We build case palletizers. Where a pallet layer is formed, packs arrive on a flat belt and have to be moved, turned and set against each other without stopping the belt. Fixed pushers need resetting for every pack size, and they damage shrink-wrapped packs. We need a layer-forming robot with a gripper that handles one pack at a time in any order of sizes. Most packs slide on the belt. Light ones are lifted, and some have to be tipped to any side.

It stands on four seats on our side frames, level with the belt and 2,380 mm apart across it and 740 mm along it. Each seat has four M16 anchors on a 150 mm square. Packs pass underneath. Our cabinet supplies the motors at 200 V. Customers also fit their own grippers.

We are a medium-sized machine builder with turning, milling, gear, sheet-metal, welding and paint shops. Outside we buy castings, forgings, extrusions, mouldings, heat treatment and drive parts.

| Need | Target |
|---|---|
| Volume | 60 a year |
| Works cost, without cabinet | at most €48,000 |
| Working distance from middle of seats, along belt | 900 to 1,850 mm |
| Load at tool flange, gripper included | 50 kg, and 1,000 N in fast lifts |
| Pack lifted | 15 kg |
| Pack width gripped | 170 to 500 mm |
| Pack height passing underneath | 320 mm |
| Tipping | 45° to any side |
| Move of 1 m with a quarter turn | 1.5 s |
| Placing | within 2 mm |
| Mass, complete | at most 1,100 kg |
| Duty | two shifts a day |
| Protection | IP54; no grease on packs |
| Tool flange | ISO 9409-1-100-6-M8 |
| Main axes | mechanical end stops |

# The design

**Working 1.85 m out from seats 0.74 m apart**

The work lies 1,480 mm beyond the nearer pair of seats. That settles the layout.

| Option | At the brief's limits | Verdict |
|---|---|---|
| Gantry | Its rails overhang the seats by 1,480 mm | rejected |
| Four-axis palletizing arm | Keeps packs level, so it can't tip them | rejected |
| Six-axis arm on a bridge | Reaches out and can tip packs | chosen |

J2 stands 150 mm out from J1. The upper arm is 870 mm, and the forearm is 1,016 mm with a 170 mm offset. The wrist therefore reaches 150 + 870 + √(1,016² + 170²) = 2,050 mm from J1. With the pads just above the belt it still reaches about 2,040 mm.

**A bridge that packs pass under**

Two box beams, 200 × 100 × 6 mm, carry a 42 mm plate between them. The 550 mm wide base fits the 640 mm gap. With the arm stretched along the belt in a fast lift, one beam takes about 12.2 kN: 4.4 from weight, with the plate's, and 7.8 from tilting. That gives 12.2 × 2.38 / 4 = 7.3 kN m, or about 43 MPa. A beam weighs only about 65 kg, which helps the mass limit. A floor cap closes the base over the packs, and its drain valve is the lowest point, 372 mm above the belt.

**What each axis has to hold**

I estimate 75 kg for the upper arm, 100 for the elbow, 25 for the forearm and 30 for the wrist, plus the 50 kg load.

- J1: at full stretch the inertia is about 530 kg m². Accelerating the wrist at 5 m/s² takes 530 × 2.44 = 1,300 N m.
- J2: 9.81 × (75 × 0.4 + 100 × 0.87 + 25 × 1.4 + 80 × 1.9) = 2,980 N m. In a fast lift the load weighs double and the arm's own masses speed up with it. That adds 9.81 × 425 kg m² / 1.9 m = 2,200, which makes about 5,200.
- J3: 9.81 × (25 × 0.5 + 80 × 1.03) = 930 N m, or about 1,830 in the same lift.
- J4 and J5: a 27 kg clamp and a 15 kg pack, tipped 45°, ask about 180 N m.
- J6: about 3 kg m² × 7.8 rad/s² = 23 N m for the quarter turn.

| Axis | Motor | Total ratio | Rated / peak, N m |
|---|---|---|---|
| J1 | 3 kW | 139 | 1,520 / 4,500 |
| J2 | 5 kW | 141 | 3,380 / 9,000 |
| J3 | 3 kW | 136 | 1,520 / 3,800 |
| J4 | 1 kW | 105 | 325 / 700 |
| J5 | 1 kW | 101 | 305 / 680 |
| J6 | 1 kW | 74 | 210 / 480 |

Rated torque covers the static load on every axis, and peak torque covers the fast lift. Placing within 2 mm at 2,050 mm leaves 3.4 arc minutes for the whole chain, so I buy cycloidal reducers and not ordinary planetary ones. J1's reducer also carries the turret. It sees about 5.8 kN m of tilting in a fast lift and is rated for 8.8.

**Where the motors ride**

The J3 motor and reducer sit at the elbow. They cost J2 33 × 9.81 × 0.87 = 280 N m. A rod from the shoulder would save that, but it would restrict the elbow's 320° of travel.

The three wrist motors stand behind the elbow. Two motors in the wrist would add about 7 kg at 1.9 m and make it bulky near the packs. Instead a tube and a shaft run concentrically through the forearm to bevel gears in the wrist. Sliding splines take up thermal growth.

The forearm is a 120 mm aluminium tube with a 7 mm wall. Where the wall first thins to 7 mm, a fast lift gives 160 × 9.81 × 0.61 = 960 N m, or 14 MPa. Castability and stiffness set the wall, not strength.

**Cables through turning joints**

J1 and J3 have hollow reducers, so the harness runs on their axes. A fixed guard tube with a 70 mm bore protects it at J1, and one loose turn in the base takes the twist. At J3 the trunks are clamped at mid-range and lie free for about 1.55 m, so ±160° averages 103° per metre. J1 twists its cables by 130 to 165° per metre. The weakest bears 180. The tool cable runs outside the forearm in loops, where it can be replaced quickly.

**Stops that may bend**

J2 meets rubber buffers. J1 and J3 use soft steel pins, because a hard pin could snap. J1's 40 mm pin bends fully at 40³/6 × 345 MPa = 3,700 N m. The stop lever meets it 56 mm below its root and 228 mm from J1, so it holds about 15,000 N m against a 4,500 peak. A swinging lever gives J1 its full ±180°. One cross screw releases a bent pin.

**One motor for two jaws**

Two servo jaws would need a second motor and amplifier, and an air cylinder doesn't stop readily at any width. One 0.4 kW motor drives a toothed belt with a jaw clamped to each run, so the jaws stay centred. This serves the cost aim. The pull is 1.2 N m × 32 / 0.0318 m × 0.78 = 940 N, or 470 N per pad. A 15 kg pack at twice its weight needs 294 / (2 × 0.6) = 245 N. The pads open from 150 to 552 mm.

**Sixty a year: patterns, not dies**

Steel dies would have to be paid for by 60 castings a year. Sand patterns cost far less and still give cored links, so they also serve the cost aim. They ask for draft, 3 mm of stock on machined faces, and openings for the cores.

| Pieces | Material | Process |
|---|---|---|
| Base | cast iron | sand cast, milled |
| Turret, upper arm, wrist housings | ductile iron | sand cast, milled |
| Elbow, forearm, motor covers | aluminium A356 | sand cast; elbow and forearm heat treated |
| Bridge | steel S235 | sawn and cut, welded |
| Spur gears, wrist tube and shaft | 16MnCr5 | turned, toothed, case-hardened, seats ground |
| Other shafts, guard tube, tool flange | C45 | turned |
| Stop pins | S355, left soft | turned |
| Clamp plates and bars | 6061-T6 | laser-cut or sawn, drilled |
| Clamp angles | 5052-H32 | laser-cut, bent |
| Panel and lid gaskets, grip pads | NBR | laser-cut |

Aluminium goes into the elbow and forearm, where a wall's mass loads J2 most. Iron stays in the base, turret and upper arm, and where bearing seats in the small wrist need stiffness. Motors, reducers, bevel pairs, bearings, rails, belt and sockets are bought.

**Keeping water out and grease in**

O-rings lie under the arm's motors and reducers, and lip seals run on turning parts. The covers' cast seams are screwed metal to metal, with 10 mm closed-cell foam squeezed by 2.6 mm. This takes up uneven castings without machining the seam.

**Building and servicing it**

1. Weld the bridge, then mill and drill its mounting face.
2. Fit the base, then the turret with the J1 drive.
3. Add the J2 drive, the upper arm, the elbow and the forearm, lay the harness with them, and close the covers.
4. Build and shim the wrist at the bench, slide it onto the splines and fasten it with eight screws.
5. Mount the clamp and lay its cable in loops.

The wrist comes off as a unit. Grease rooms have a nipple and an outlet.

**Check against the brief**

| Target | Verdict |
|---|---|
| 60 a year | met: processes suit it |
| €48,000 | not costed; castings and drive parts must be priced before release; sand patterns and the single clamp motor serve it |
| 900 to 1,850 mm | met: J3 stands at about +52° and −29°, within −240 to +80° |
| 50 kg; 1,000 N | met on estimated masses: J2 2,980 of 3,380 N m rated, about 5,200 of 9,000 peak |
| 15 kg pack | met at a friction of 0.6: 245 of 470 N; clamp and pack about 42 kg |
| 170 to 500 mm wide | met: 150 to 552 |
| 320 mm high | met: 372 |
| 45° tipping | missed beyond about 1,500 mm: leaning the gripper inward there puts the wrist 0.72 m × sin 45° = 0.51 m further out, past its reach; leaning outward at 900 mm puts it 0.39 m from J1, over a beam, so clearance close in has to be worked out, then tested |
| 1.5 s move | 2 × √(1 m / 5 m/s²) = 0.9 s by working; to be tested |
| Within 2 mm | not shown: backlash and the flexing of arm and bridge have to be added up; to be tested |
| 1,100 kg | met by estimate: about 910 kg |
| Two shifts | static torque is within rating; life of reducers, belt and cables to be worked out and tested |
| IP54, no grease on packs | to be tested |
| ISO flange | met: 125 mm, six M8 on 100, 63 mm pilot |
| End stops | fitted at J1, J2 and J3: J1's pin holds 15,000 N m against 4,500, J3's 4,700 against 3,800; J2's buffers aren't shown to take ½ × 425 × 3.05² = 2,000 J at full speed, and must be sized for it before release |
| Seats | met: feet 2,380 × 740 mm apart, each with four 18 mm holes on a 150 mm square |
| Undamaged shrink-wrap | 470 N on a 400 × 150 mm pad is 8 kPa; to be tested on packs |

Weak spots, several of which stay open; the model still has the 2,050 mm reach and nothing that holds the tool cable's loop clear:

- The clamp uses over half the payload, so heavy packs must slide.
- Packs at the far end of the range can't be tipped to every side. May they be tipped within 1,500 mm instead, and carried out level? If not, the arm must reach 1,850 + 510 = 2,360 mm, and J1 to J3 be worked out afresh, before any casting is ordered.
- A full-speed overrun bends a stop pin, which is then replaced.
- Cable twist and slack are worked out, not proven. J1's shortest cable has under a tenth in hand, so it must be cycled over the full travel, and lengthened if it suffers.
- With the flange far from vertical, the tool cable's loop may brush the clamp motor. Its cores are live and could chafe bare, so a guide, not drawn yet, must hold the loop clear at every tilt and turn of the clamp before any robot is released.
- At ±125° of J5 the two wrist castings pass within a few millimetres. That gap must be checked against the foundry's tolerance, and the tilt housing's bevel enlarged if need be, before patterns are made.

design.py (build123d, millimetres) builds the pieces and their assembly, and ends with product, the parts list, where each made piece names the folder of its shop programs. Its other words: bodies: what moves as one, the first standing still; joins: how the copies of a body hold; joints: a tree, each at 0 in the pose drawn; stops: copies that meet at the end of a range; couples: gears, screws, belts and cables; followers: pushed along until they touch; cables: drawn only; order: each copy with the way it comes from, and how far; show: about six seconds of the product at work; stands: false if it is held, hung or bolted down; mounted: what a wall, door or bench holds; pushed: stays until it is moved on; yearly: how many are made in a year; spec: the ratings, loads, sizes and flows of such a product; drives: what moves each axis; tools: tool points with their payload. Part 1 of 7:

FILE: design.py
"""Layer-forming robot of a case palletizer: a six-axis arm for 50 kg with a servo clamp, on its bridge."""

import math
from collections import namedtuple
from functools import cache

from build123d import *


X, Y, Z = Vector(1, 0, 0), Vector(0, 1, 0), Vector(0, 0, 1)

# Skeleton. In a link's own frame x points forward, y to the robot's left and z up.
MOUNT_Z = 430  # mounting face above the belt, which is the floor here
J2_OUT, J2_UP = 150, 565
UPPER_ARM, ELBOW_OFFSET, FOREARM, WRIST = 870, 170, 1016, 175
J1_POSE, J2_POSE, FOREARM_DOWN = -70.5, 52, 53
J3_POSE, J3_RANGE = FOREARM_DOWN - J2_POSE, (-240, 80)

# Fits and shop sizes
PLAY = 0.04  # comes off a pilot or a running shaft
WIDE_PLAY = 0.1  # comes off a large spigot that is only turned
PRESS = 0.015  # comes off the ground bore of a gear that is keyed and pressed against a shoulder, and goes on the journal of a bearing that takes thrust
LIGHT_PRESS = 0.01  # goes on the journal of a small bearing, k5
SLIP = 0.02  # the play of a ground or reamed fit that goes together by hand
SEAT = 0.03  # comes off a bore that takes a dowel
RACE = 0.015  # comes off a bore that takes a ball bearing
LEAD = 0.8  # lead-in of bores and spigots
EDGE_BREAK = 0.5  # on the cut edges of pieces that are too large to tumble
SEAL_LEAD = (2.5, 20)  # length and angle of the lead-in that an O-ring or a lip seal slides over
STOCK = 3  # on the machined faces of castings
DRAFT = 1.5
LEAN = 0.02  # the draft of a flat facet, as a slope
O_RING_GAP, GASKET_GAP = 0.75, 0.8  # what is left of an O-ring's cord and of a flat gasket when they are squeezed
PITCH = {4: 0.7, 5: 0.8, 6: 1, 8: 1.25, 10: 1.5, 12: 1.75, 16: 2, 20: 2.5}
CLEAR = {4: 4.5, 5: 5.5, 6: 6.6, 8: 9, 10: 11, 12: 13.5, 20: 22}
SINK_D = {4: 8, 5: 10, 6: 11, 8: 14, 10: 18, 12: 20}
HEAD_D = {4: 7, 5: 8.5, 6: 10, 8: 13, 10: 16, 12: 18, 20: 30}
KEY_FLATS = {4: 3, 5: 4, 6: 5, 8: 6, 10: 8, 12: 10, 20: 17}
KEY_W, KEY_L, KEY_IN_SHAFT, KEY_IN_HUB = 5, 12, 3, 2.3  # DIN 6885 A
SMALL_KEY, SMALL_KEY_IN_HUB = (4, 14, 2.5, 4), 1.8  # DIN 6885 A for a shaft of 12: width, length, depth in the shaft, height
DOWEL_L = {5: 16, 6: 16, 8: 20, 10: 24, 12: 28}  # half of it stands in each piece

Ring = namedtuple("Ring", "size count circle start")  # screws on a bolt circle
Seat = namedtuple("Seat", "origin normal faced bores")  # a round machined face and the bores (diameter, depth) in it
Bearing = namedtuple("Bearing", "bore outside width")
Spur = namedtuple("Spur", "module teeth")
Mitre = namedtuple("Mitre", "module teeth face bore hub front back")  # the bore runs from front to back, measured from the apex
ORing = namedtuple("ORing", "bore cord")
Circlip = namedtuple("Circlip", "thickness groove slot edge lug band gap hole")
Port = namedtuple("Port", "seat size depth")  # a way into a grease room
INLET, OUTLET, PORT_PITCH, PORT_THREAD = 6, 8, 1, {6: 8, 8: 11}  # M6 for a nipple, M8 x 1 for a taper plug
SHAFT_CLIP, MITRE_CLIP = Circlip(1, 14.3, 1.1, 1.1, 3.6, 2.2, 3.3, 1.7), Circlip(1, 11.5, 1.1, 0.8, 3.3, 1.8, 3.3, 1.7)  # DIN 471 15 x 1 and 12 x 1
BORE_CLIP, THRUST_CLIP = Circlip(2, 65, 2.15, 4.5, 7.3, 5.5, 8.1, 2.5), Circlip(1.2, 29.4, 1.3, 2.1, 4.8, 2.9, 5.4, 2)  # DIN 472 62 x 2 and 28 x 1.2

# Servo motors, each with shaft seal, brake, thermal sensor and absolute encoder. The torque is held for good at standstill, and three times as much for seconds
Motor = namedtuple("Motor", "name square flange length pilot shaft_d shaft_l key screws o_ring grams hollow land", defaults=[0, 0])  # grams: housing, stator, rotor, a bearing, brake; land: the plain end of the shaft, past its key
BIG_MOTOR = Motor("AC servo motor 174, 200 V, 5 kW, 30 N m, 4500 rpm, with brake and absolute encoder", 174, 16, 290, 114.3, 35, 70, 10, Ring(12, 4, 200, 45), ORing(118, 2), (6300, 12000, 7100, 330, 7000))
MID_MOTOR = Motor("AC servo motor 130, 200 V, 3 kW, 14 N m, 4500 rpm, with brake and absolute encoder", 130, 12, 230, 110, 24, 37, 8, Ring(8, 4, 145, 45), ORing(118, 2), (2800, 5300, 3000, 130, 3400))
ELBOW_MOTOR = MID_MOTOR._replace(name="hollow-shaft AC servo motor 130, bore 42, 200 V, 3 kW, 14 N m, 4500 rpm, with brake, absolute encoder and an aluminium end cap with a centring bore",
                                 shaft_d=50, shaft_l=50, hollow=42, land=13, grams=(2700, 5300, 2460, 190, 2900))
WRIST_MOTOR = Motor("AC servo motor 90, 200 V, 1 kW, 4 N m, 5000 rpm, with brake and absolute encoder", 90, 9, 138, 80, 14, 36, 5, Ring(6, 4, 100, 45), ORing(82, 1.5), (760, 1150, 720, 40, 800))
CLAMP_MOTOR = Motor("AC servo motor 60, 200 V, 0.4 kW, 1.2 N m, 5000 rpm, with brake and absolute encoder", 60, 7, 140, 50, 9, 20, 3, Ring(5, 4, 70, 45), None, (340, 480, 320, 16, 330))
PILOT_H, COLLAR_H, CAP_H, CAP_APOTHEM, PLUG_Y = 3, 5, 34, 38, 7.5
SMALL_PLUG, POWER_PLUG = (14, 14, 22), (30, 32, 46)  # height, width and length; the large one, for 80 A, is on the motors of 3 and 5 kW

# Cycloidal reducers. The case's seat is z = 0: its spigot goes "back", its flange and the carrier's face go "out". The input gear runs in two ball bearings, "inputs", or sits on its motor's shaft
Reducer = namedtuple("Reducer", "name ratio flange_d flange body_d back front out carrier_d first input_d bore case sunk carrier through inputs main", defaults=[None, None])
J1_REDUCER = Reducer("hollow cycloidal reducer 370, 29 to 1, 1960 N m, tilting moment 8800 N m, input gear on two bearings 6822", 29, 370, 32, 290, 8, 88, 105, 240, -8, 110, 84,
                     Ring(12, 12, 330, 15), 0, Ring(12, 12, 200, 15), False, Bearing(110, 140, 16))
J2_REDUCER = Reducer("cycloidal reducer 326, 141 to 1, 3700 N m, tilting moment 7000 N m", 141, 326, 40, 272, 26, 70, 78, 220, -34, 56, 0, Ring(12, 16, 298, 0), 13, Ring(12, 16, 190, 11.25), False)
J3_REDUCER = Reducer("hollow cycloidal reducer 230, 136 to 1, 1550 N m, tilting moment 4000 N m, sealed input on two bearings 6813", 136, 230, 38, 188, 8, 76, 87, 146, -8, 65, 42,
                     Ring(8, 12, 208, 15), 0, Ring(10, 12, 116, 15), False, Bearing(65, 85, 10))
J4_REDUCER = Reducer("hollow cycloidal reducer 200, 35 to 1, 330 N m, tilting moment 1760 N m, input gear on two bearings 6909", 35, 200, 22, 160, 50, 42, 50, 120, -50, 45, 36,
                     Ring(8, 12, 180, 15), 0, Ring(8, 9, 96, 18), True, Bearing(45, 68, 12), Bearing(120, 150, 16))
J5_REDUCER = Reducer("cycloidal reducer 164, 81 to 1, 310 N m, tilting moment 1200 N m, input shaft on two bearings 6804", 81, 164, 16, 136, 14, 36, 42, 106, -14, 20, 0,
                     Ring(6, 12, 150, 15), 0, Ring(6, 9, 84, 18), True, Bearing(20, 32, 7))
J6_REDUCER = Reducer("cycloidal reducer 136, 59 to 1, 215 N m, tilting moment 780 N m, input shaft on two bearings 6804", 59, 136, 47, 108, 4, 47, 53, 88, 5, 20, 0,
                     Ring(6, 8, 122, 22.5), 7, Ring(6, 8, 76, 22.5), False, Bearing(20, 32, 7))
REDUCER_GRAMS = {  # case, carrier, input gear, a main bearing, seal, a disc, a crank, an input bearing
    "J1": (17900, 18000, 2900, 1050, 200, 3850, 470, 500), "J2": (15500, 18500, 1050, 1100, 170, 3950, 850, 0), "J3": (7700, 5300, 1140, 490, 70, 1280, 170, 130),
    "J4": (4250, 3400, 490, 560, 55, 1000, 160, 130), "J5": (1930, 1810, 220, 160, 20, 460, 110, 18), "J6": (2440, 1210, 100, 65, 11, 210, 57, 18),
}
RECESS = 4  # a carrier stands this deep in the piece that it carries
PIN_ANGLE, THROUGH_PIN_ANGLE = 180, 120  # that pilot centres it, and one diamond pin on its screws' circle clocks it
ECCENTRIC = 1
CASE_PORTS = {J2_REDUCER: [(OUTLET, 101.25)], J3_REDUCER: [(INLET, 150), (OUTLET, 30)], J6_REDUCER: [(OUTLET, 180)]}  # grease ports in a case's rim, and their angles
GREASE_HOLES = {J5_REDUCER: Ring(6, 3, 50, 60), J6_REDUCER: Ring(5, 3, 77, 60)}  # through a carrier's flanges, from the mitre gears' room to the discs
J1_DRAIN, J1_DRAIN_O_RING = (100, 30), ORing(9, 1.5)  # radius and angle of the hole by which old grease leaves J1, through the carrier's face
J3_SHAFT_O_RING, J3_SHAFT_O_RING_IN = ORing(50, 2), 6  # it sits this far in from the end of the hollow motor's shaft, past the keyway, and keeps the grease from the encoder
INPUT_LIP, INPUT_CLIP, J3_INPUT_SEAL = 2, 1.5, Bearing(65, 80, 8)  # the carrier's lip between the input bearings, and the ring that holds the front one

# Bridge
BEAM_L, BEAM_W, BEAM_H, BEAM_WALL, BEAM_R, BEAM_GAP = 2480, 100, 200, 6, 12, 640
MOUNT_L, MOUNT_T, MOUNT_HOLE, MOUNT_PAD = 700, 42, 300, 560  # the pad is milled, and its holes are drilled, when the bridge is welded
MOUNT_CORNER, MOUNT_CHAMFER = 8, 2  # the chamfer cleans up the flame-cut edges, which stray by 1
MOUNT_TOOLING = [(x, y) for x in (-250, 250) for y in (-300, 300)]
DRAIN_VALVE_D, DRAIN_VALVE_AT = 12, (-100, 0)
FLOOR_CAP_D, FLOOR_CAP_SCREWS = 345, Ring(6, 6, 324, 0)  # it shuts the base from below: fingers stay off the sockets' backs, and grease off the packs
END_T, FOOT_W, FOOT_T, ANCHOR_D, ANCHOR_PITCH = 10, 200, 15, 18, 150
BEAM_VENT_D, BEAM_VENTS = 7, [(side * (BEAM_GAP + BEAM_W) / 2, 0) for side in (-1, 1)]  # they let the hot air out of the beams as the end plates are welded on

# Base
BASE_L, BASE_W, BASE_FOOT, BASE_CORNER = 535, 550, 28, 45
BASE_BOLTS, BOLT_SEAT, BOLT_SEAT_D = (450, 464), 26, 44
BASE_DOWELS, BASE_DOWEL_D, BASE_TOOLING = [(0, 245), (0, -245)], 10, Ring(6, 4, 324, 45)
BASE_R, COLLAR_R, COLLAR_TOP, BASE_WALL = 208, 191, 204, 13
SHELF_UNDER, SHELF_TOP, SHELF_FACED = 111, 135, 230
EYE_BOLTS, EYE_BOSS_D, EYE_SEAT = (300, 470), 44, 40  # four slings hoist the arm by these
TROUGH_DRAIN = (8, 147)  # diameter and height of a hole on each side, which drains the trough round the J1 reducer
J1_OUTLET_Z, SHELF_TROUGH = 123, SHELF_TOP + RECESS + STOCK
BOX_X, BOX_W, BOX_H, WINDOW_W, WINDOW_H = -380, 372, 140, 308, 92
BOX_THROAT, BOX_THROAT_W = (-185, 224), 190  # where the box has narrowed, and its width there outside and inside
PANEL_W, PANEL_H, PANEL_T, PANEL_Z, GASKET_SHEET = 360, 128, 5, 68, 2
GASKET_T = GASKET_GAP * GASKET_SHEET
PANEL_SCREWS = [(u, v) for u in (-168, -100, -36, 26, 96, 168) for v in (-56, 56)]
Socket = namedtuple("Socket", "name at cut screws")  # a bulkhead housing; they stand far enough apart for their levers
SIZE_16B, SIZE_10B, SOCKET_H = ((35, 86), (32, 103)), ((35, 65), (32, 83)), 29
SOCKETS = [Socket("Motor socket", -132, *SIZE_16B), Socket("Motor socket", -68, *SIZE_16B), Socket("Trunk socket", -4, *SIZE_16B), Socket("Signal socket", 56, *SIZE_10B)]
EARTH_SCREW, EARTH_LUG = (-75, 0), (1.7, 18, 5.5)  # the lug's palm, reach and barrel
BATTERY_AT, BATTERY_W, BATTERY_L, BATTERY_SCREWS, CELL_D, CELL_L = 128, 76, 68, (86, 60), 33, 61
GUARD_D, GUARD_BORE, GUARD_FLANGE, GUARD_TOP, GUARD_SCREWS = 80, 70, (120, 8), 284, Ring(6, 4, 102, 45)
GUARD_O_RING, GUARD_O_RING_Z = ORing(77, 2), 12

# The stops of J1 and J3 are pins of mild steel. Each stands the drive's peak torque, bends in an overrun at full load and speed, and is then renewed
Striker = namedtuple("Striker", "d seated free screw_at")  # from its root: how deep it sits, how far it stands out, and where a cross screw holds it
J1_STRIKER = Striker(40, 62, 73, 50)  # it yields at 3700 N m, which is 15000 on J1, and takes the 2.3 kJ of an overrun in 35 degrees of bend
J3_STRIKER = Striker(30, 75, 66, 60)  # it yields at 1550 N m, which is 4700 on J3, and takes the 0.5 kJ of an overrun in 19 degrees
STRIKER_SCREW, STRIKER_THREAD = 8, 15
# Behind the base, J1's pin swings a lever aside and onto a lug, 2 degrees past 180 either way. The lever's tip flares, so that the bending pin can't slide off it
LEVER_PIVOT, LEVER_L, LEVER_W, LEVER_FLARE, LEVER_T, LEVER_Z, LEVER_SWING = -352, 148, 40, (115, 62), 20, 142, 23.5
PIVOT_SCREW, PIVOT_BOSS_D, PIVOT_SUNK, LEVER_PLAY = (20, 30, 16, 22), 50, 9.5, 0.1  # ISO 7379: the shoulder's diameter and length, the thread's size and length
STOP_LUG, STOP_LUG_T, STOP_LUG_TOP = (55, 115), 45, 164  # from where to where a lug backs the lever
STRIKER_R, STRIKER_ROOT, STRIKER_POCKET = 228, 218, (44, 72, 10)  # the pocket in the dog's foot leaves the pin room to bend

# Turret
DECK_R, DECK_UNDER, DECK_TOP, DECK_EDGE, DECK_PAD = 205, 240, 293, 16, 287
LOBE_R, GEAR_ROOM_D, GEAR_ROOM_TOP, PINION_ROOM = 105, 256, 274, (62, 39)
CENTRE_GEAR, J1_PINION = Spur(2.5, 96), Spur(2.5, 20)
CENTRE_Z, CENTRE_W, CENTRE_SCREWS, GEAR_RECESS = 252, 18, Ring(6, 6, 99, 0), 3
J1_MOTOR_Y = -CENTRE_GEAR.module * (CENTRE_GEAR.teeth + J1_PINION.teeth) / 2
GUARD_SEAL = Bearing(80, 100, 10)
WALL_R, WALL_RIGHT, WALL_LEFT, WEB_Y = 185, -60, 10, (-46, 6)
PEDESTAL = [(62, 280), (196, 258), (226, 300), (316, 490), (150, 565), (24, 452), (62, 392)]
DOG_STEM, DOG_FOOT = ((194, 266), 40, (206, 292)), ((194, 250), 75, (206, 222))  # x, half width, z
Buffer = namedtuple("Buffer", "d height stud stud_l")
BIG_BUFFER = Buffer(50, 30, 10, 15)
BUFFER_AT, BUFFER_WAY = (226, 42, 328), (0.731, LEAN, 0.682)
REAR_BUFFER_AT, REAR_BUFFER_WAY, REAR_EAR = (-90, 34, 539), (-0.052, LEAN, 0.9986), (60, 34, 60)  # the upper arm's lug meets it 3 degrees past -90; the ear's width, thickness and reach
MOTOR_PAD, BRACKET_PAD, PAD_R = ((-105, 105), (-275, -70)), ((-62, 62), (105, 235)), 25  # x and y of flats on the deck
# A stiff upright on a milled foot holds the harness cup on the J2 axis; two dowels locate each of the three joints
BRACKET_W, BRACKET_T, BRACKET_START, BRACKET_FOOT_T, BRACKET_DOWEL = 110, 12, 125, 25, 8
BRACKET_SCREWS, BRACKET_DOWELS = [(x, y) for x in (-40, 40) for y in (140, 180)], [(-40, 160), (40, 160)]
UPRIGHT_SCREWS, UPRIGHT_DOWELS, CUP_DOWELS = [(x, 0) for x in (-42, 0, 42)], [(-21, 0), (21, 0)], Ring(6, 2, 80, 90)
CUP_D, CUP_Y, CUP_WALL, CUP_FLOOR, CUP_SCREWS, CUP_NOTCH = 240, (226, 266), 5, 8, Ring(6, 3, 60, 0), 56
NOTCH_FLOOR, NOTCH_Z, CUP_SEAL = 10, 23, (6.5, 4, 8.7)  # the trunks pass the notch at this height; a V-ring's section, the part of it that sits on the cup, and its width
CASE_SCREWS = [(38, 525), (38, 605), (110, 450), (190, 450)]  # x and z
TURRET_TOOLING = [(-150, 128), (150, 128), (-150, -128), (150, -128)]
SET_SCREW, INPUT_WEB = (5, 6, 4.5), 4  # size, length and place of a pinion's set screw
TOOLING_D = 6.6  # holes by which castings are screwed to the machine's table
J1_INLET, J2_INLET_Y, J2_INLET_ANGLE = (0, 114), -21, 101.25  # grease goes in behind each reducer and comes out at its front
RIM_HOLES, RIM_THREAD = (77, 95, 113), (5, 8)  # the angles of three spare holes in the wall's rim, and their thread
RIM_SCREWS, RIM_SCREW_Y, RIM_SCREW, RIM_TAPER = (60, 95, 100), -48, (6, 12), 2  # three screws blank further holes in the rim, which is drawn in by so much toward the motor
TRUNK_LANE, TRUNK_CLIP_OUT = 14, 185  # the two trunks run this far off the middle, and are clipped this far from the J2 axis
DECK_BORE, DECK_GROMMET = 90, (7, 4)  # it shuts the guard tube: how deep it sits and how high it stands
RISERS = {"J1": (-22, -6), "J1 encoder": (-11, -24), "J2": (3, -9), "J2 encoder": (21, -14), "power": (-10, 18), "signal": (16, 15)}  # where each cable passes it
# The six cables lie in one loose turn in the base, so that each has 1.1 to 1.4 m between its socket and the grommet: J1 twists them by 130 to 165 degrees a metre, of the 180 that the weakest bears, and the turn pays out what their winding takes
LOOP_Z, LOOP_BEND, GATHER_X = 38, 65, -240  # the bundle's height, the radius of its bends into the guard tube, and where the cables cross on their way from the sockets
MOTOR_WINDOW, COLLAR_T, COLLAR_FOAM = MID_MOTOR.square + 12, 20, 8  # the J1 motor's way through the shoulder case, and the foam that fills it

# Faceted covers: each facet is a point and an outward normal
COVER_WALL, COVER_EDGE, LIP, LIP_T, HOUSING_LIP_T, SEAM_SCREW_OUT = 6, 5, 18, 14, 14, 12
# The seams stay as cast, and each face may stray 0.8. So the lips are screwed metal to metal, and closed-cell foam in a rebate inside the screws is squeezed by 2.6, and by 1 at the least
SEAM_FOAM, SEAM_GAP, SEAM_BAND, SEAM_REBATE = 10, 7.4, (-5, 5), 6  # the band and the rebate's edge are measured outward from the wall's outside
RIM_SEAL_W = 10  # the same foam lies in the same gap under the elbow cover's eaves
SHOULDER = [
    ((0, WALL_RIGHT, 0), (0, 1, 0)), ((0, 0, 772), (0, 0, 1)), ((0, -175, 772), (0, 0.57, 0.82)), ((0, -392, 756), (0, -0.7, 0.7)),
    ((0, -392, 0), (0, -1, 0)), ((225, -240, 772), (0.96, LEAN, 0.27)), ((292, -225, 530), (0.91, LEAN, -0.41)), ((0, -260, 298), (0, LEAN, -1)),
    ((0, -260, 298), (0, -0.71, -0.7)), ((-90, -100, 650), (-1, LEAN, 0.05)), ((0, -392, 0), (-0.4, -0.92, 0)), ((0, -200, 772), (-0.7, LEAN, 0.71)),
]
SHOULDER_SEAM = ((0, -90, 708), (0, -0.8, 0.6))
COVER_FIELD, COVER_FIELD_DEPTH = ((-40, 62), (-88, -8)), 1.5  # a sunk field under the top edge of the cover's front
CASE_CABLE_HOLE = (-56, 405, 64)  # x, z and diameter
CASE_LEADS = {"J1": (-17, -10), "J1 encoder": (2, -21), "J2": (-12, 13), "J2 encoder": (14, 6)}  # where the four leads pass it
HANGING_PIN, HANGING_PLAY = 6, 0.2  # a cover or a paddle hangs on two such dowels while its screws are out
ELBOW_LEFT, ELBOW_FRONT, ELBOW_RIM, ELBOW_WALL, EAVE, EAVE_T = 83, 96, 279, 10, 10, 7
SLOPE = ((ELBOW_FRONT, -110, 290), (0.28, -0.69, 0.66))
ELBOW_SIDES = [((0, ELBOW_LEFT, 0), (LEAN, 1, 0)), ((ELBOW_FRONT, 0, 0), (1, 0, 0))]
ELBOW_ROOF = [((-70, -150, 320), (-0.06, 0, 1)), ((0, ELBOW_LEFT, 293), (0, 0.13, 1)), ((ELBOW_FRONT, 0, 293), (0.16, 0, 1))]
ELBOW_BACK = [
    ((ELBOW_FRONT, 0, -60), (0.82, 0, -0.57)), ((0, 0, -127), (0, 0, -1)), ((-200, 0, 0), (-1, 0, 0)), ((-200, 0, -45), (-0.87, 0, -0.49)),
    ((-200, 0, 232), (-0.85, 0, 0.53)), ((-200, -55, 0), (-0.95, 0.3, 0)), ((0, -278, 0), (0, -1, 0)), ((-200, -230, 0), (-0.8, -0.6, 0)),
    ((0, -278, -88), (0, -0.68, -0.73)), ((ELBOW_FRONT, -226, 0), (0.64, -0.77, 0)),
]
ELBOW_SEAM = ((ELBOW_FRONT, -220, 0), (-0.743, -0.67, 0))

# Upper arm, along its own z
HUB_R, TIP_R, ARM_WAIST, ARM_BLEND, ARM_EDGE, ARM_WALL = 166, 108, ((102, 330), (84, 690)), 400, 13, 12
ARM_OUTER, ARM_PARTING = [(210, -200), (210, 330), (234, 740), (234, 1000)], 185  # y and z
ARM_INNER = [(62, -200), (62, 150), (114, 330), (114, 722), (134, 748), (134, 1000)]  # y and z
HUB_SKIRT, HUB_BOSS_R, HUB_RIM, HUB_OPENING = 54, 158, 222, 224
TIP_SKIRT, TIP_BOSS_R = 130, 106
HUB_FACE, HUB_SCREW_SEAT, TIP_FACE, TIP_SCREW_SEAT, POCKET_GAP, TIP_OPENING = 84, 110, 163, 188, 5, 76  # the reducers' noses stand in pockets
HATCH_Z, HATCH_OPENING, CAP_D, CAP_T, CAP_SCREWS = 232, 136, 168, 4, Ring(5, 4, 154, 45)
LUG_X, LUG_Y, LUG_Z, LUG_EDGE, LUG_BLEND = (15, 75), 16, (192, 320), 5, 8
ARM_TOOLING, END_TOOLING = [(0, 400), (0, 640)], [(0, 0), (0, UPPER_ARM + 58)]  # through both walls, and through the floors of hub and tip
ARM_CLIP_Y, ARM_CLIP_Z, TIP_LANE_Y = 125, 280, 211  # the trunks are clipped under the hatch's far edge, so that they bend wide at both ends of J2's range, and turn into the elbow tube under the tip's cap
J3_LUG, J3_LUG_Y = (127, 155, 25), 110  # from and to what radius about J3, and half its width; the elbow's stop comes round to it in a channel
ARM_PAD, ARM_PAD_Y, ARM_PAD_H = (645, 705, 745), (117, 140, 155), 18  # a wedge on the rear face: z of its foot, ridge and head; y of its side, ridge and hip

# Elbow: J3 drive, and the gear box of the three wrist motors
J3_SEAT, J3_MOTOR_Y, J3_PAD_R, J3_FLAT = 80, 57, 116, 66
J3_CASE_PIN, J3_CASE_PIN_D = (J3_REDUCER.case.circle / 2, 0), 8  # a diamond pin in the reducer's case takes the torque that its screws can't hold by friction
NOSE_R, NOSE_END, J4_SEAT, NOSE_BORE, NOSE_PILOT = 108, 205, 160, 166, 20
MOTOR_X, GEARBOX_X, GEARBOX_R, PINION_HOLE = 20, 38, 95, 54
J4_GEAR, J4_PINION, WRIST_GEAR, WRIST_PINION = Spur(1.5, 90), Spur(1.5, 30), Spur(1.5, 40), Spur(1.5, 32)
MOTOR_ANGLE, WRIST_PLUGS = 81, (180, 90, 180)
J6_TEETH, J5_TEETH, J4_TEETH = (41, 53), (56, 68), (74, 86)  # x
PINION_X, PINION_HUB, J4_INPUT_X, J4_INPUT_D, J4_GEAR_SCREWS = 25, 26, 89, 64, Ring(4, 6, 53, 0)
TUBE_BEARING, TAIL_BEARING, TAIL_FLOAT = Bearing(30, 42, 7), Bearing(12, 28, 8), 0.5  # the rear bearings of the drive tube and of the drive shaft
TUBE_SEAL, SHAFT_SEAL, WRIST_SEAL, NECK_SEAL = Bearing(32, 47, 7), Bearing(15, 21, 3), Bearing(40, 56, 7), Bearing(40, 62, 7)
ELBOW_TUBE, ELBOW_TUBE_FLANGE, ELBOW_TUBE_PILOT, ELBOW_TUBE_SCREWS = (40, 2), (72, 5), 10, Ring(5, 4, 60, 45)  # it keeps the harness off the J3 motor's shaft, and is screwed to the carrier
TUBE_BUSH_D, TUBE_BUSH_L, TUBE_BUSH_PLAY, TUBE_BUSH_FLANGE, TUBE_BUSH_SCREWS = 48, 12, 0.25, (76, 8), Ring(4, 3, 64, 0)  # it carries the tube's far end in the motor's end cap
MOUTH_R = 6  # the trunks leave the tube and its bush over mouths rounded so
ELBOW_TOOLING = {"x": [(-170, -20), (-90, -20)], "y": [(-120, 200), (-60, 240)]}
JUNCTION, JUNCTION_SCREWS = ((-149, -117), (-60, 71), (-60, 50)), [(-133, -8), (-133, 38)]
TOOL_SOCKET_AT, TOOL_SOCKET = (-150, 70), (20, 1.5, 26, 52)  # y and z on the front; its thread and pitch, and its diameter and length with the plug in
J3_STOP, J3_STOP_Y = (138, 10), 65  # radius and bearing of the pin, which meets the upper arm's lug 3 degrees past each end of J3, and the y of its root
J3_BOSS, J3_BOSS_ROOT, NOSE_OUTLET = 32, (-45, 90), 30  # the wall round the pin's axis and the z of the boss's root; the nose's plug is turned so far aside, clear of it
CHIN_BOSSES, CHIN_BOSS_D, CHIN_BOSS_Y = (-61, -10, 22), 18, (25, 55)  # half-round, under the housing
CHIN_HOLLOW_R = 5.5  # each boss is cored from inside, so that it freezes with the wall

# Forearm, along x from the J3 axis
ROOT_R, TUBE_R, TUBE_WALL, TUBE_END = 70, 60, 7, 845
WAIST_R, WAIST_Z = 53, (735, 748)  # the tube steps down to a waist before the wrist's flange
WRIST_FLANGE, POCKET_L, POCKET_W, POCKET_FLOOR, POCKET_R, POCKET_PAIR = 18, 52, 34, 43.5, 5, (50.5, 8.5)
SPIGOT_D, SPIGOT_H, THROAT_D, SPIGOT_O_RING = 80, 4, 66, ORing(75, 2)
CLIP_X, CLIP_BOSS, CLIP_ANGLE, TIE_X, TIE_ANGLE = (340, 690), 68, 20, 832, 60
DRIVE_TUBE, DRIVE_SHAFT_D = (34, 7), 15  # the tube leaves stock for its seal's track, which is hardened and ground
STEADY_BUSH, STEADY_DEPTH, STEADY_RELIEF = Bearing(15, 21, 25), 240, 22  # this deep in the tube, it lifts the inner shaft's whirling speed from 2500 to 6300 rpm, 1.8 times its top speed
STEADY_PIN = (3, 8)  # two spring pins keep the pressed bush against its shoulder
TUBE_SPLINE, SHAFT_SPLINE, SPLINE_PLAY, HOB_RUN_OUT = Spur(1, 30), Spur(0.6, 23), 0.02, 12  # they slide as the forearm warms, and part when the wrist comes off
WRIST_DOWELS = Ring(8, 2, 102, 45)

# Wrist, about its centre
NECK = [(-171, -60, 60, 60, 2), (-148, -60, 60, 59, 2), (-128, -54, 50, 46, 2.2), (-108, -50, 44, 38, 2.6), (-70, -47, 44, 38, 3), (-30, -46, 46, 39, 3), (0, -46, 46, 40, 3)]  # x, y, y, half height, fullness
HEAD_R, HEAD_LEFT, DISC_R, DISC_FACE, DISC_RIM, HEAD_BORE, NECK_BORE, NECK_CORE = 41, 48, 74, -51, 12, 60, 58, 53
NECK_RIBS, NECK_RIB = (-88, -20), (8, 2.5, (-34, 30))  # across the neck's two flat sides: their x, and a rib's width, height and y
NECK_SPINES, NECK_SPINE_X, NECK_SPINE_TOP = (-26, 24), (-90, -8), 39  # two ribs along each flat side, low enough for the tilt housing to swing past: their y, their ends and their height
BIG_MITRE, SMALL_MITRE = Mitre(2, 26, 10, 30, 44, 31, 45), Mitre(1.5, 24, 8, 12, 24, 13.5, 29)
BIG_SHIM, SMALL_SHIM = Bearing(30, 42, 1), Bearing(12, 18, 1)  # DIN 988, picked to set each mitre gear's backlash
NECK_BEARING, THRUST_BEARING, CROSS_BEARING = Bearing(30, 62, 23.8), Bearing(15, 28, 7), Bearing(15, 32, 9)
NEEDLES, IDLER_NEEDLES = Bearing(15, 21, 12), Bearing(12, 18, 12)
TILT_BEARING, TILT_BEARING_Y, HEAD_CEILING = Bearing(40, 52, 7), 33.5, 30  # opposite the J5 reducer it carries the side box by the upper cartridge, which slides in it, and so keeps the mitre gears in mesh
SNAP_RING_D, SNAP_RING_Z = 54.8, (4.85, 5.7)  # of the 6808 NR: it stops on the floor of the seal's bore, so that the bearing's seat is bored in line with the reducer's
WRIST_TUBE_D, THRUST_AT, WRIST_TUBE_SPLINE, WRIST_SHAFT_SPLINE, SLEEVE_D, SLEEVE_SPAN = 40, 76, (138, 158), (98, 112), 22, (86, 130)  # behind the wrist's centre
RING_R, RING_Y, PLATE_X, PLATE_W, PLATE_CORNER = 88, (-73, -55), (92, 110), 136, 24
LOWER_AXIS, HUMP_R, CHAMBER_D = 84, 27, 42
CHAMBER_TOP = 20  # the cored chamber ends here, and the cartridge's bore goes on from it, so that the floor of the J6 seat is machined on both sides
SIDE_X, SIDE_Y, SIDE_W, SIDE_R, SIDE_FLOOR, SIDE_ROOM, LID_T = (-52, 118), (52, 100), 96, 30, 74, 52, 12
LID_SCREWS = [(x, z) for x in (-20, 36, 92) for z in (-37, 37)]
LID_CLIPS, LID_CHAMFER = [(-36, 14), (64, 36)], 4
# The wrist has three grease rooms, each flushed from a nipple to a plug: the side box from end to end, the head through the J5 reducer to its cover, and the J6 chamber through its reducer
LID_INLET, LID_OUTLET, HEAD_INLET, J6_INLET_X = (-12, -14), (98, -12), (60, 20), 100  # the head's nipple by its angle about J5 and its y
LID_GASKET = 1
SIDE_GEAR, SIDE_TEETH = Spur(2, 21), (82, 96)
CARTRIDGE_D, CARTRIDGE_FLANGE, CARTRIDGE_EAR, CARTRIDGE_SCREWS = 40, (46, 4), 4.5, [(21.5, -18.5), (21.5, 18.5)]
CARTRIDGE_O_RING, CARTRIDGE_O_RING_Y = ORing(37, 2), 63
TILT_TOOLING = [(78, -60), (78, 60), (-78, 0)]
PLATE_BEVEL = 10  # at 45 degrees on the two edges that swing toward the neck, so that the cast faces stay apart at both ends of J5
PLATE_HOLES = [(106, -38), (106, 38)]  # x and y of two spare M4 holes in the plate's edge
PLATE_BOSS_AT, PLATE_BOSS_D, PLATE_BOSS_H = (101, 63), 17, 2  # a boss with a third one fills the corner of that edge
COVER_FLANGE, COVER_H, COVER_TOP_D, COVER_TOP_T = 8, 36, 104, 9
FLANGE_D, FLANGE_T, FLANGE_PILOT, FLANGE_SCREWS, FLANGE_DOWEL = 125, 16, (63, 6), Ring(8, 6, 100, 0), (8, 50, 90)  # ISO 9409-1-100-6-M8

# Clamp, down from the flange's face; x runs along its frame
ADAPTER_T, POST_D, POST_END, POST_FOOT, POST_SPIGOT = 14, 56, -248, (116, 12), 30
POST_TOP_RING, POST_FOOT_RING, KEY_HOLE = Ring(8, 8, 40, 0), Ring(8, 12, 88, 15), 9  # two of each ring are dowels; the key reaches the flange's screws through foot and plate
POST_TIE_Z, POST_TIE_ANGLE = -155, 100  # the tool cable is tied here, straight under its last clip when J6 is at zero
STAR_T, STAR_ARM, STAR_WAIST, STAR_EDGE = 12, 80, 62, 111
BAR_L, BAR_W, BAR_H, BAR_R, BAR_Y, BAR_GROOVE = 690, 40, 30, 1.5, 97, (10, 1.5)
BAR_TOP = POST_END - STAR_T
PULLEY_X, DECK_L, DECK_T, DECK_SCREWS, SLOT_L, SLOT_W = 285, 90, 10, (-28, 0, 28), 14, 7.5
DECK_SCREW, DECK_WASHER = (6, 25), (12, 1.6)  # ISO 10644: size and length; diameter and thickness of the captive washer, which bridges the slot
END_BAR_T, END_BAR_Z, JACK_Y = 8, (-304, -247), 70
ANGLE_L, ANGLE_T, ANGLE_DROP, ANGLE_TOP, ANGLE_SCREW, LEVER_X = 104, 3, 47, 76, (42, 88), 22
SADDLE_X, SADDLE_L, SADDLE_DROP, SADDLE_TOP, SADDLE_SCREWS = 138, 48, 30, 80, [(-13, 88), (13, 88)]
SPARE_D, MOTOR_SPARES, IDLER_SPARES = 9, [(26, 40)], [(24, -47), (24, 47)]  # holes in the pulley plates
RAIL_W, RAIL_H, RAIL_WAIST, RAIL_PITCH, RAIL_SCREWS, RAIL_HOLE, RAIL_SINK = 20, 17.5, 14.6, 60, 11, 6, (9.5, 8.5)  # profile rail 20, for M5 screws
CARRIAGE_L, CARRIAGE_BLOCK, CARRIAGE_W, CARRIAGE_H, CARRIAGE_GAP = 92.2, 65.2, 44, 30, 4.6  # the long block bears 350 N m in pitch; the grip and a case at 1 g put 90 on it
CARRIAGE_HOLES, CARRIAGE_THREAD, CARRIAGE_SUNK, CARRIAGE_X = (50, 32), (5, 6), 5.5, 145
PAD_X, PAD_T, PADDLE_T, PADDLE_W, PADDLE_Z = 122, 8, 8, 400, (-620, -470)
JAW_TOP = BAR_TOP - BAR_H - CARRIAGE_H
BRIDGE_X, BRIDGE_T, JAW_PLATE_T, BACK_Z = (110, 222), 12, 10, (-585, -495)
CHEEK_KNEE, CHEEK_TOE = -440, (164, -592)
CHEEK_SCREWS, KNOB_Y, BRACE_D, BRACE_AT = (160, 185, 210), 70, 16, (185, -371)
PADDLE_PINS, PADDLE_PIN_SUNK = [(-95, -510), (95, -510)], 9  # high on the paddle, so that it hangs one way only
JAW_IN, JAW_OUT = 47, BAR_L / 2 - CARRIAGE_X - CARRIAGE_L / 2
STOP_PIN = (6, 24, 83.5)
BELT_PITCH, BELT_W, BELT_Z, BELT_BACK, BELT_LAND, BELT_TOOTH, PULLEY_TEETH = 10, 25, -286, 1.1, 0.9, 2.5, 20  # T10
PULLEY_R = BELT_PITCH * PULLEY_TEETH / (2 * math.pi)
BELT_CLAMP, LUG_SCREWS = (65, 60, 47, 6), (142, 176)  # middle, length, height, thickness
GEARHEAD_D, GEARHEAD_H, GEARHEAD_PILOT, GEARHEAD_SHAFT, GEARHEAD_SCREWS, GEARHEAD_RATIO = 62, 85, 40, 14, Ring(5, 4, 52, 45), 32
GEARHEAD_FOOT, GEARHEAD_CLIP_Z = (70, 14), 69
PULLEY_WASHER = Bearing(5.3, 20, 1.5)

# Cables
POWER_TRUNK, SIGNAL_TRUNK, TOOL_CABLE, SHOULDER_LEAD, MAIN_LEAD, MOTOR_LEAD, ENCODER_LEAD = 20, 12, 12, 16, 13, 7, 6
LEAD_D = {"J1": MAIN_LEAD, "J1 encoder": ENCODER_LEAD, "J2": SHOULDER_LEAD, "J2 encoder": ENCODER_LEAD, "power": POWER_TRUNK, "signal": SIGNAL_TRUNK}
BEND = 3.45  # the radius of a cable's bends, in diameters
# Both trunks and the tool cable are torsion-rated robot cable with a PUR jacket, for 360 degrees a metre each way
J3_NEUTRAL = sum(J3_RANGE) / 2  # the trunks are clamped untwisted with J3 here, and lie greased and free between the upper arm's clips and the connector block
PClip = namedtuple("PClip", "reach run arc")  # from the cable to the screw, the straight rubber on the lower leg, and how far the rubber goes round
P_CLIPS = {12: PClip(13.5, 5.93, 289), 20: PClip(17.5, 7.96, 299)}
CLIP_W, CLIP_T, CLIP_LINER, CLIP_RUBBER_W, CLIP_BEND, CLIP_HOLE, CLIP_LEGS = 12, 0.8, 1.5, 14.4, 1.5, 5.3, 1.8

# Modelling helpers


def facing(origin, normal):
    """A plane whose z is the normal; its x is the frame's x, or the frame's y if the normal lies nearly along x."""
    normal = Vector(normal).normalized()
    across = Y if abs(normal.X) > 0.99 else X
    return Plane(origin, across - normal * across.dot(normal), normal)


def polar(radius, angle):
    return radius * math.cos(math.radians(angle)), radius * math.sin(math.radians(angle))


def circle(ring):
    return [polar(ring.circle / 2, ring.start + 360 * k / ring.count) for k in range(ring.count)]


def grid(width, height, x=0, y=0):
    return [(x + u * width / 2, y + v * height / 2) for u in (-1, 1) for v in (-1, 1)]


def outline(points, plane=Plane.XY):
    """A polygon; a third number rounds that corner."""
    face = Face(Wire.make_polygon([(p[0], p[1], 0) for p in points]))
    if face.normal_at().Z < 0:
        face = Face(Wire.make_polygon([(p[0], p[1], 0) for p in points[::-1]]))
    for x, y, radius in (p for p in points if len(p) > 2):
        face = face.fillet_2d(radius, [min(face.vertices(), key=lambda v: math.hypot(v.X - x, v.Y - y))])
    return plane * face


def rounded(xs, ys, radius, plane=Plane.XY):
    return outline([(xs[0], ys[0], radius), (xs[1], ys[0], radius), (xs[1], ys[1], radius), (xs[0], ys[1], radius)], plane)


def broken(points):
    """A turned profile of (radius, z); a third number chamfers that corner."""
    out = []
    for before, point, after in zip([points[-1], *points], points, [*points[1:], points[0]]):
        for other in (before, after) if len(point) > 2 else (point,):
            share = point[2] / math.dist(point[:2], other[:2]) if len(point) > 2 else 0
            out.append((point[0] + (other[0] - point[0]) * share, point[1] + (other[1] - point[1]) * share))
    return out


def turned(points, plane=Plane.XY):
    return plane * Solid.revolve(outline(broken(points), Plane.XZ), 360, Axis.Z)


def mouthed(profile, corner):
    """A turned piece whose bore is rounded at that corner of its profile."""
    return Solid.revolve(outline([(*point, MOUTH_R) if point == corner else point for point in broken(profile)], Plane.XZ), 360, Axis.Z)


def lead_in():
    """How long a seal's lead-in is, and how much it takes off the radius."""
    length, angle = SEAL_LEAD
    return length, round(length * math.tan(math.radians(angle)), 2)


def sleeve(bore, outside, z0, z1, plane=Plane.XY):
    return turned([(bore / 2, z0), (outside / 2, z0), (outside / 2, z1), (bore / 2, z1)], plane)


def holes(plane, points, *stages, above=0):
    """Stepped holes down from a plane; each stage is a diameter and the depth that it reaches."""
    profile, top = [(0, above)], above
    for diameter, depth in stages:
        profile, top = profile + [(diameter / 2, top), (diameter / 2, -depth)], -depth
    tool = turned([*profile, (0, top)])
    add([plane.location * Pos(x, y) * tool for x, y in points], mode=Mode.SUBTRACT)


def tapped(plane, points, size, engaged, above=0):
    thread = engaged + 2 * PITCH[size]
    holes(plane, points, (size, thread), (round(size - PITCH[size], 1) if size != 8 else 6.8, thread + 3 * PITCH[size]), above=above)


def cleared(plane, points, size, depth, sunk=0):
    holes(plane, points, *[(SINK_D[size], sunk)] * bool(sunk), (CLEAR[size], depth))


def edges_broken(plate, plane=Plane.XY):
    """Breaks the outline of a flat piece on both its faces."""
    chamfer([edge for face in plate.faces().filter_by(plane) for edge in face.outer_wire().edges()], EDGE_BREAK)


def rims_broken(rims):
    """Breaks round edges; each is its plane, its radius, and 1 on a boss or -1 round an opening."""
    for plane, radius, side in rims:
        add(turned([(radius - side * (EDGE_BREAK + 0.5), 0.5), (radius + side, 0.5), (radius + side, -EDGE_BREAK - 1)], plane), mode=Mode.SUBTRACT)


def doweled(plane, points, size, fit, depth=0):
    """Reamed holes for dowels: SEAT under size where they are pressed in, SLIP over size where they slide."""
    holes(plane, points, (size + fit, depth or DOWEL_L[size] / 2 + (fit > 0)))


def clocked(plane, reducer, turn=0, flip=False, depth=0):
    """The reamed seat of the diamond pin that clocks a reducer's carrier."""
    size = reducer.carrier.size
    doweled(plane, [carrier_pin(reducer, turn, flip)], size, -SEAT, depth or DOWEL_L[size] - size)


def pinned(ring):
    """A ring's screws, and the two opposite places that dowels take."""
    points, half = circle(ring), ring.count // 2
    return [p for k, p in enumerate(points) if k % half], points[::half]


def ported(ports):
    for seat, size, depth in ports:
        stages = [(size, PORT_THREAD[size]), (size - PORT_PITCH, depth)] if depth > PORT_THREAD[size] + 3 * PORT_PITCH else [(size, depth)]
        holes(seat, [(0, 0)], *stages, above=1)


def groove_sizes(o_ring):
    """The width and the depth of an O-ring's groove."""
    return 1.35 * o_ring.cord, O_RING_GAP * o_ring.cord


def grooved(face, o_ring):
    (width, depth), middle = groove_sizes(o_ring), o_ring.bore + o_ring.cord
    add(sleeve(middle - width, middle + width, -depth, 0, face), mode=Mode.SUBTRACT)


def clip_sizes(cable_d):
    """How far the cable in a P-clip lies beside its screw, and above its seat."""
    return P_CLIPS[cable_d].reach, cable_d / 2 + CLIP_LINER + CLIP_T


def seat_cutter(seat, height=12):
    profile, top = ([(0, height), (seat.faced / 2, height), (seat.faced / 2, 0)] if seat.faced else [(0, height)]), 0
    for k, (diameter, depth) in enumerate(seat.bores):
        lead = LEAD if k == 0 and seat.faced else 0
        profile += [(diameter / 2, top, lead) if lead else (diameter / 2, top if k or seat.faced else height), (diameter / 2, -depth)]
        top = -depth
    return turned([*profile, (0, top)], facing(seat.origin, seat.normal))


def machined(seats):
    for seat in seats:
        add(seat_cutter(seat), mode=Mode.SUBTRACT)


def convex(facets, inset=0, edge=0):
    """The solid behind all facets, moved in by inset, with its edges rounded."""
    solid = Solid.make_box(2400, 2400, 2400, Plane((-1200, -1200, -1200)))
    for point, normal in facets:
        solid = solid.split(facing(point, normal).offset(-inset), Keep.BOTTOM).solids()[0]
    return solid.fillet(edge, solid.edges()) if edge else solid


def shifted(facet, distance):
    normal = Vector(facet[1]).normalized()
    return Vector(facet[0]) + normal * distance, normal


def drafted(face, up, down):
    """A face drawn both ways from the parting that it lies in."""
    halves = [Solid.extrude_taper(side, side.normal_at() * height, DRAFT) for side, height in ((face, up), (-face, down)) if height]
    return halves[0].fuse(*halves[1:]) if up and down else halves[0]

def tooth_half(count, module, radius, thinned=0.06):
    """Half the angle that an involute tooth of 20 degrees takes at a radius; it is thinned by a share of the module."""
    pitch = module * count / 2
    rolled = [math.acos(min(1, pitch * math.cos(math.radians(20)) / r)) for r in (pitch, radius)]
    return math.degrees((math.pi / 2 - thinned) / count + math.tan(rolled[0]) - rolled[0] - math.tan(rolled[1]) + rolled[1])


def teeth(spur, z0, z1):
    """An involute spur gear with a tooth on +x."""
    module, count = spur
    pitch, tip, root = module * count / 2, tip_r(spur), root_r(spur)
    foot, half = root + 0.38 * module, lambda radius: tooth_half(count, module, radius)
    step, edges = 360 / count, []
    toe = min(half(foot) + math.degrees(0.26 * module / root), 0.47 * step)
    flank = [(root, toe), *[(r, half(r)) for r in (foot, (foot + 2 * pitch) / 3, pitch, (pitch + tip) / 2, tip)]]
    for k in range(count):
        rise, fall = ([polar(r, k * step + side * a) for r, a in flank] for side in (-1, 1))
        edges += [Edge.make_spline([Vector(p) for p in rise]), Edge.make_three_point_arc(rise[-1], polar(tip, k * step), fall[-1]),
                  Edge.make_spline([Vector(p) for p in fall[::-1]]), Edge.make_line(fall[0], polar(root, (k + 1) * step - toe))]
    return Solid.extrude(Pos(0, 0, z0) * Face(Wire(edges)), Z * (z1 - z0))


def tip_r(spur):
    return spur.module * (spur.teeth / 2 + 1)


def root_r(spur):
    return spur.module * (spur.teeth / 2 - 1.25)


def minor_r(spline):
    return spline.module * (spline.teeth - 1) / 2


def spline_outline(spline):
    """The section that the broach takes out of a splined hub."""
    module, count = spline
    flank = [(r, tooth_half(count, module, r, -2 * SPLINE_PLAY / module)) for r in (minor_r(spline) + module * share for share in (-0.1, 0.5, 1.1, 1.7))]
    return [polar(r, 360 * k / count + a) for k in range(count) for r, a in [*((r, -a) for r, a in flank), *flank[::-1]]]


def centres(wheel, pinion):
    return wheel.module * (wheel.teeth + pinion.teeth) / 2


def hub_depth(key):
    return SMALL_KEY_IN_HUB if key < KEY_W else KEY_IN_HUB + (key > KEY_W)


def hub_keyway(bore, z0, z1, width=KEY_W, depth=KEY_IN_HUB):
    add(Solid.make_box(bore / 2 + depth, width, z1 - z0, Plane((0, -width / 2, z0))), mode=Mode.SUBTRACT)


def key_shape(shaft_d, z, width=KEY_W, length=KEY_L, sunk=KEY_IN_SHAFT, height=KEY_W):
    """A key with round ends on the +x side of a shaft along z, its middle at z."""
    with BuildSketch(Plane((shaft_d / 2 - sunk, 0, z), Z, X)) as slot:
        SlotOverall(length, width)
    return Solid.extrude(slot.sketch.face(), X * height)


def neck_section(x, y0, y1, half, fullness):
    turns = [math.radians(15 * k) for k in range(24)]
    bulge = lambda v: math.copysign(abs(v) ** (2 / fullness), v)
    lean = lambda t: 1 - 0.04 * abs(math.sin(t)) * (fullness - 2)
    points = [Vector(x, (y0 + y1) / 2 + (y1 - y0) / 2 * bulge(math.cos(t)) * lean(t), half * bulge(math.sin(t))) for t in turns]
    return Wire([Edge.make_spline(points[6:] + points[:6], periodic=True, parameters=list(range(25)))])


# Bridge


def box_section(width, height, length):
    with BuildPart() as tube:
        with BuildSketch():
            RectangleRounded(width, height, BEAM_R)
            RectangleRounded(width - 2 * BEAM_WALL, height - 2 * BEAM_WALL, BEAM_R - BEAM_WALL, mode=Mode.SUBTRACT)
        extrude(amount=length / 2, both=True)
    return tube.part


LEG_L = MOUNT_Z - MOUNT_T - FOOT_T


def make_cross_beam():
    return box_section(BEAM_W, BEAM_H, BEAM_L)


def make_leg():
    return box_section(BEAM_W, BEAM_W, LEG_L)


def make_end_plate():
    with BuildPart() as plate:
        with BuildSketch():
            RectangleRounded(BEAM_GAP + 2 * BEAM_W + 2 * END_T, BEAM_H + 2 * END_T, BEAM_R)
        extrude(amount=END_T)
        edges_broken(plate)
        holes(Plane.XY.offset(END_T), BEAM_VENTS, (BEAM_VENT_D, END_T))
    return plate.part


def make_foot_plate():
    with BuildPart() as plate:
        with BuildSketch():
            RectangleRounded(FOOT_W, FOOT_W, BEAM_R)
            with GridLocations(ANCHOR_PITCH, ANCHOR_PITCH, 2, 2):
                Circle(ANCHOR_D / 2, mode=Mode.SUBTRACT)
        extrude(amount=FOOT_T)
    return plate.part


MOUNT_MOUTHS = [(facing((x, y, -MOUNT_T), -Z), d / 2, -1) for d, points in ((20, grid(*BASE_BOLTS)), (TOOLING_D, MOUNT_TOOLING)) for x, y in points]


def make_mounting_plate():
    with BuildPart() as plate:
        with BuildSketch(Plane.XY.offset(-MOUNT_T)):
            RectangleRounded(MOUNT_L, BEAM_GAP, MOUNT_CORNER)
            Circle(MOUNT_HOLE / 2, mode=Mode.SUBTRACT)
        extrude(amount=MOUNT_T + STOCK)
        for end, size in ((0, MOUNT_CHAMFER), (-1, MOUNT_CHAMFER + STOCK)):
            chamfer(plate.faces().sort_by(Axis.Z)[end].outer_wire().edges(), size)
        half = MOUNT_PAD / 2
        step = [(half, 0), (half, STOCK - EDGE_BREAK), (half + EDGE_BREAK, STOCK)]
        extrude(outline(step + [(-y, z) for y, z in step[::-1]], Plane.YZ), MOUNT_L / 2, both=True, mode=Mode.SUBTRACT)
        holes(Plane.XY, grid(*BASE_BOLTS), (20, MOUNT_T))
        holes(Plane.XY, BASE_DOWELS, (BASE_DOWEL_D - SEAT, 15))
        holes(Plane.XY.offset(STOCK), MOUNT_TOOLING, (TOOLING_D, MOUNT_T + STOCK))
        tapped(facing((0, 0, -MOUNT_T), -Z), circle(FLOOR_CAP_SCREWS), FLOOR_CAP_SCREWS.size, 8)
        rims_broken(MOUNT_MOUTHS)
    return plate.part


def round_cap(diameter, screws):
    with BuildPart() as cap:
        with BuildSketch():
            Circle(diameter / 2)
            with Locations(circle(screws)):
                Circle(CLEAR[screws.size] / 2, mode=Mode.SUBTRACT)
        extrude(amount=CAP_T)
    return cap.part


def make_floor_cap():
    with BuildPart() as cap:
        add(round_cap(FLOOR_CAP_D, FLOOR_CAP_SCREWS))
        edges_broken(cap)
        holes(Plane.XY.offset(CAP_T), [DRAIN_VALVE_AT], (DRAIN_VALVE_D, CAP_T))
    return cap.part


# Base

PANEL = facing((BOX_X, 0, PANEL_Z), -X)
BASE_SEATS = {
    "top": [Seat((0, 0, SHELF_TOP + RECESS), Z, J1_REDUCER.body_d, [(J1_REDUCER.carrier_d, RECESS)])],
    "under": [Seat((0, 0, SHELF_UNDER), -Z, SHELF_FACED, [(GUARD_D, SHELF_TOP - SHELF_UNDER + 1)])],
}


PIVOT = Seat((LEVER_PIVOT, 0, LEVER_Z), Z, PIVOT_BOSS_D + 4, [(PIVOT_SCREW[0] + SLIP, PIVOT_SUNK)])
EYE_SEATS = [Seat((x, y, EYE_SEAT), Z, EYE_BOSS_D + 4, []) for x, y in grid(*EYE_BOLTS)]
BASE_EDGES = [  # the round edges of the bosses and bolt seats
    *[(facing(seat.origin, Z), seat.faced / 2 - 2.5, 1) for seat in (PIVOT, *EYE_SEATS)], *[(facing((x, y, BASE_FOOT), Z), BOLT_SEAT_D / 2, -1) for x, y in grid(*BASE_BOLTS)],
]
STOP_SEATS = [Plane(Pos(LEVER_PIVOT, 0, BOX_H + 1) * Rot(0, 0, side * LEVER_SWING) * facing((sum(STOP_LUG) / 2, side * LEVER_W / 2, 0), -Y * side).location) for side in (-1, 1)]  # the lugs' milled faces


def on_wall(angle, z):
    """A plane on the outside of the base's cone that looks away from J1."""
    radius = BASE_R + (COLLAR_R - BASE_R) * (z - BASE_FOOT) / (COLLAR_TOP - BASE_FOOT)
    return facing((*polar(radius, angle), z), polar(1, angle))


DRAIN_AT, TROUGH_DRAINS = polar(J1_DRAIN[0], -J1_DRAIN[1]), [on_wall(angle, TROUGH_DRAIN[1]) for angle in (-90, 90)]
J1_OUTLET = Port(on_wall(-J1_DRAIN[1], J1_OUTLET_Z).offset(-0.5), OUTLET, 97)
DRAIN_WELL, TROUGH_DRAIN_L = (OUTLET - PORT_PITCH, SHELF_TOP - J1_OUTLET_Z + 4), 28  # the well leads from the carrier's face down to the outlet


def box_plan(width, throat_w, start, end, radius):
    """The socket box or its room from above: straight behind the panel, then narrowing."""
    side = [(start, width / 2, radius), (BOX_X + 20, width / 2, radius), (BOX_THROAT[0], throat_w / 2, radius), (end, throat_w / 2, radius)]
    return outline(side + [(x, -y, r) for x, y, r in side[::-1]])


@cache
def base_room(prints=20):
    under, inner, bore = SHELF_UNDER - STOCK, COLLAR_R - BASE_WALL, GUARD_D / 2 - STOCK
    with BuildPart() as room:
        revolve(outline([(0, -prints), (BASE_R - BASE_WALL, -prints), (BASE_R - BASE_WALL - 8, under, 10), (bore, under), (bore, SHELF_TROUGH), (inner - 1, SHELF_TROUGH, 8),
                         (inner + 1, COLLAR_TOP + prints), (0, COLLAR_TOP + prints)], Plane.XZ), Axis.Z)
        extrude(Pos(0, 0, PANEL_Z - WINDOW_H / 2) * box_plan(WINDOW_W, BOX_THROAT_W, BOX_X - 14, -140, 8), WINDOW_H)
        add(drafted(rounded((BOX_X - 30, BOX_X), (-BOX_W / 2 - 6, BOX_W / 2 + 6), 2, Plane.XY.offset(-STOCK)), BOX_H + 8, 0).fuse(
            Solid.make_box(15, BOX_W + 2, BOX_H + 8, Plane((BOX_X - 15, -BOX_W / 2 - 1, -STOCK)))))
    return room.part


def stop_lug(seat):
    half, face = (STOP_LUG[1] - STOP_LUG[0]) / 2, seat.origin + seat.z_dir * STOCK
    return convex([(face, seat.z_dir + Z * 2 * LEAN), (seat.origin - seat.z_dir * STOP_LUG_T, Z * 0.6 - seat.z_dir), ((0, 0, STOP_LUG_TOP), Z), ((0, 0, BOX_H - 5), -Z),
                   *[(face + seat.x_dir * side * half, seat.x_dir * side + Z * 2 * LEAN) for side in (-1, 1)]])
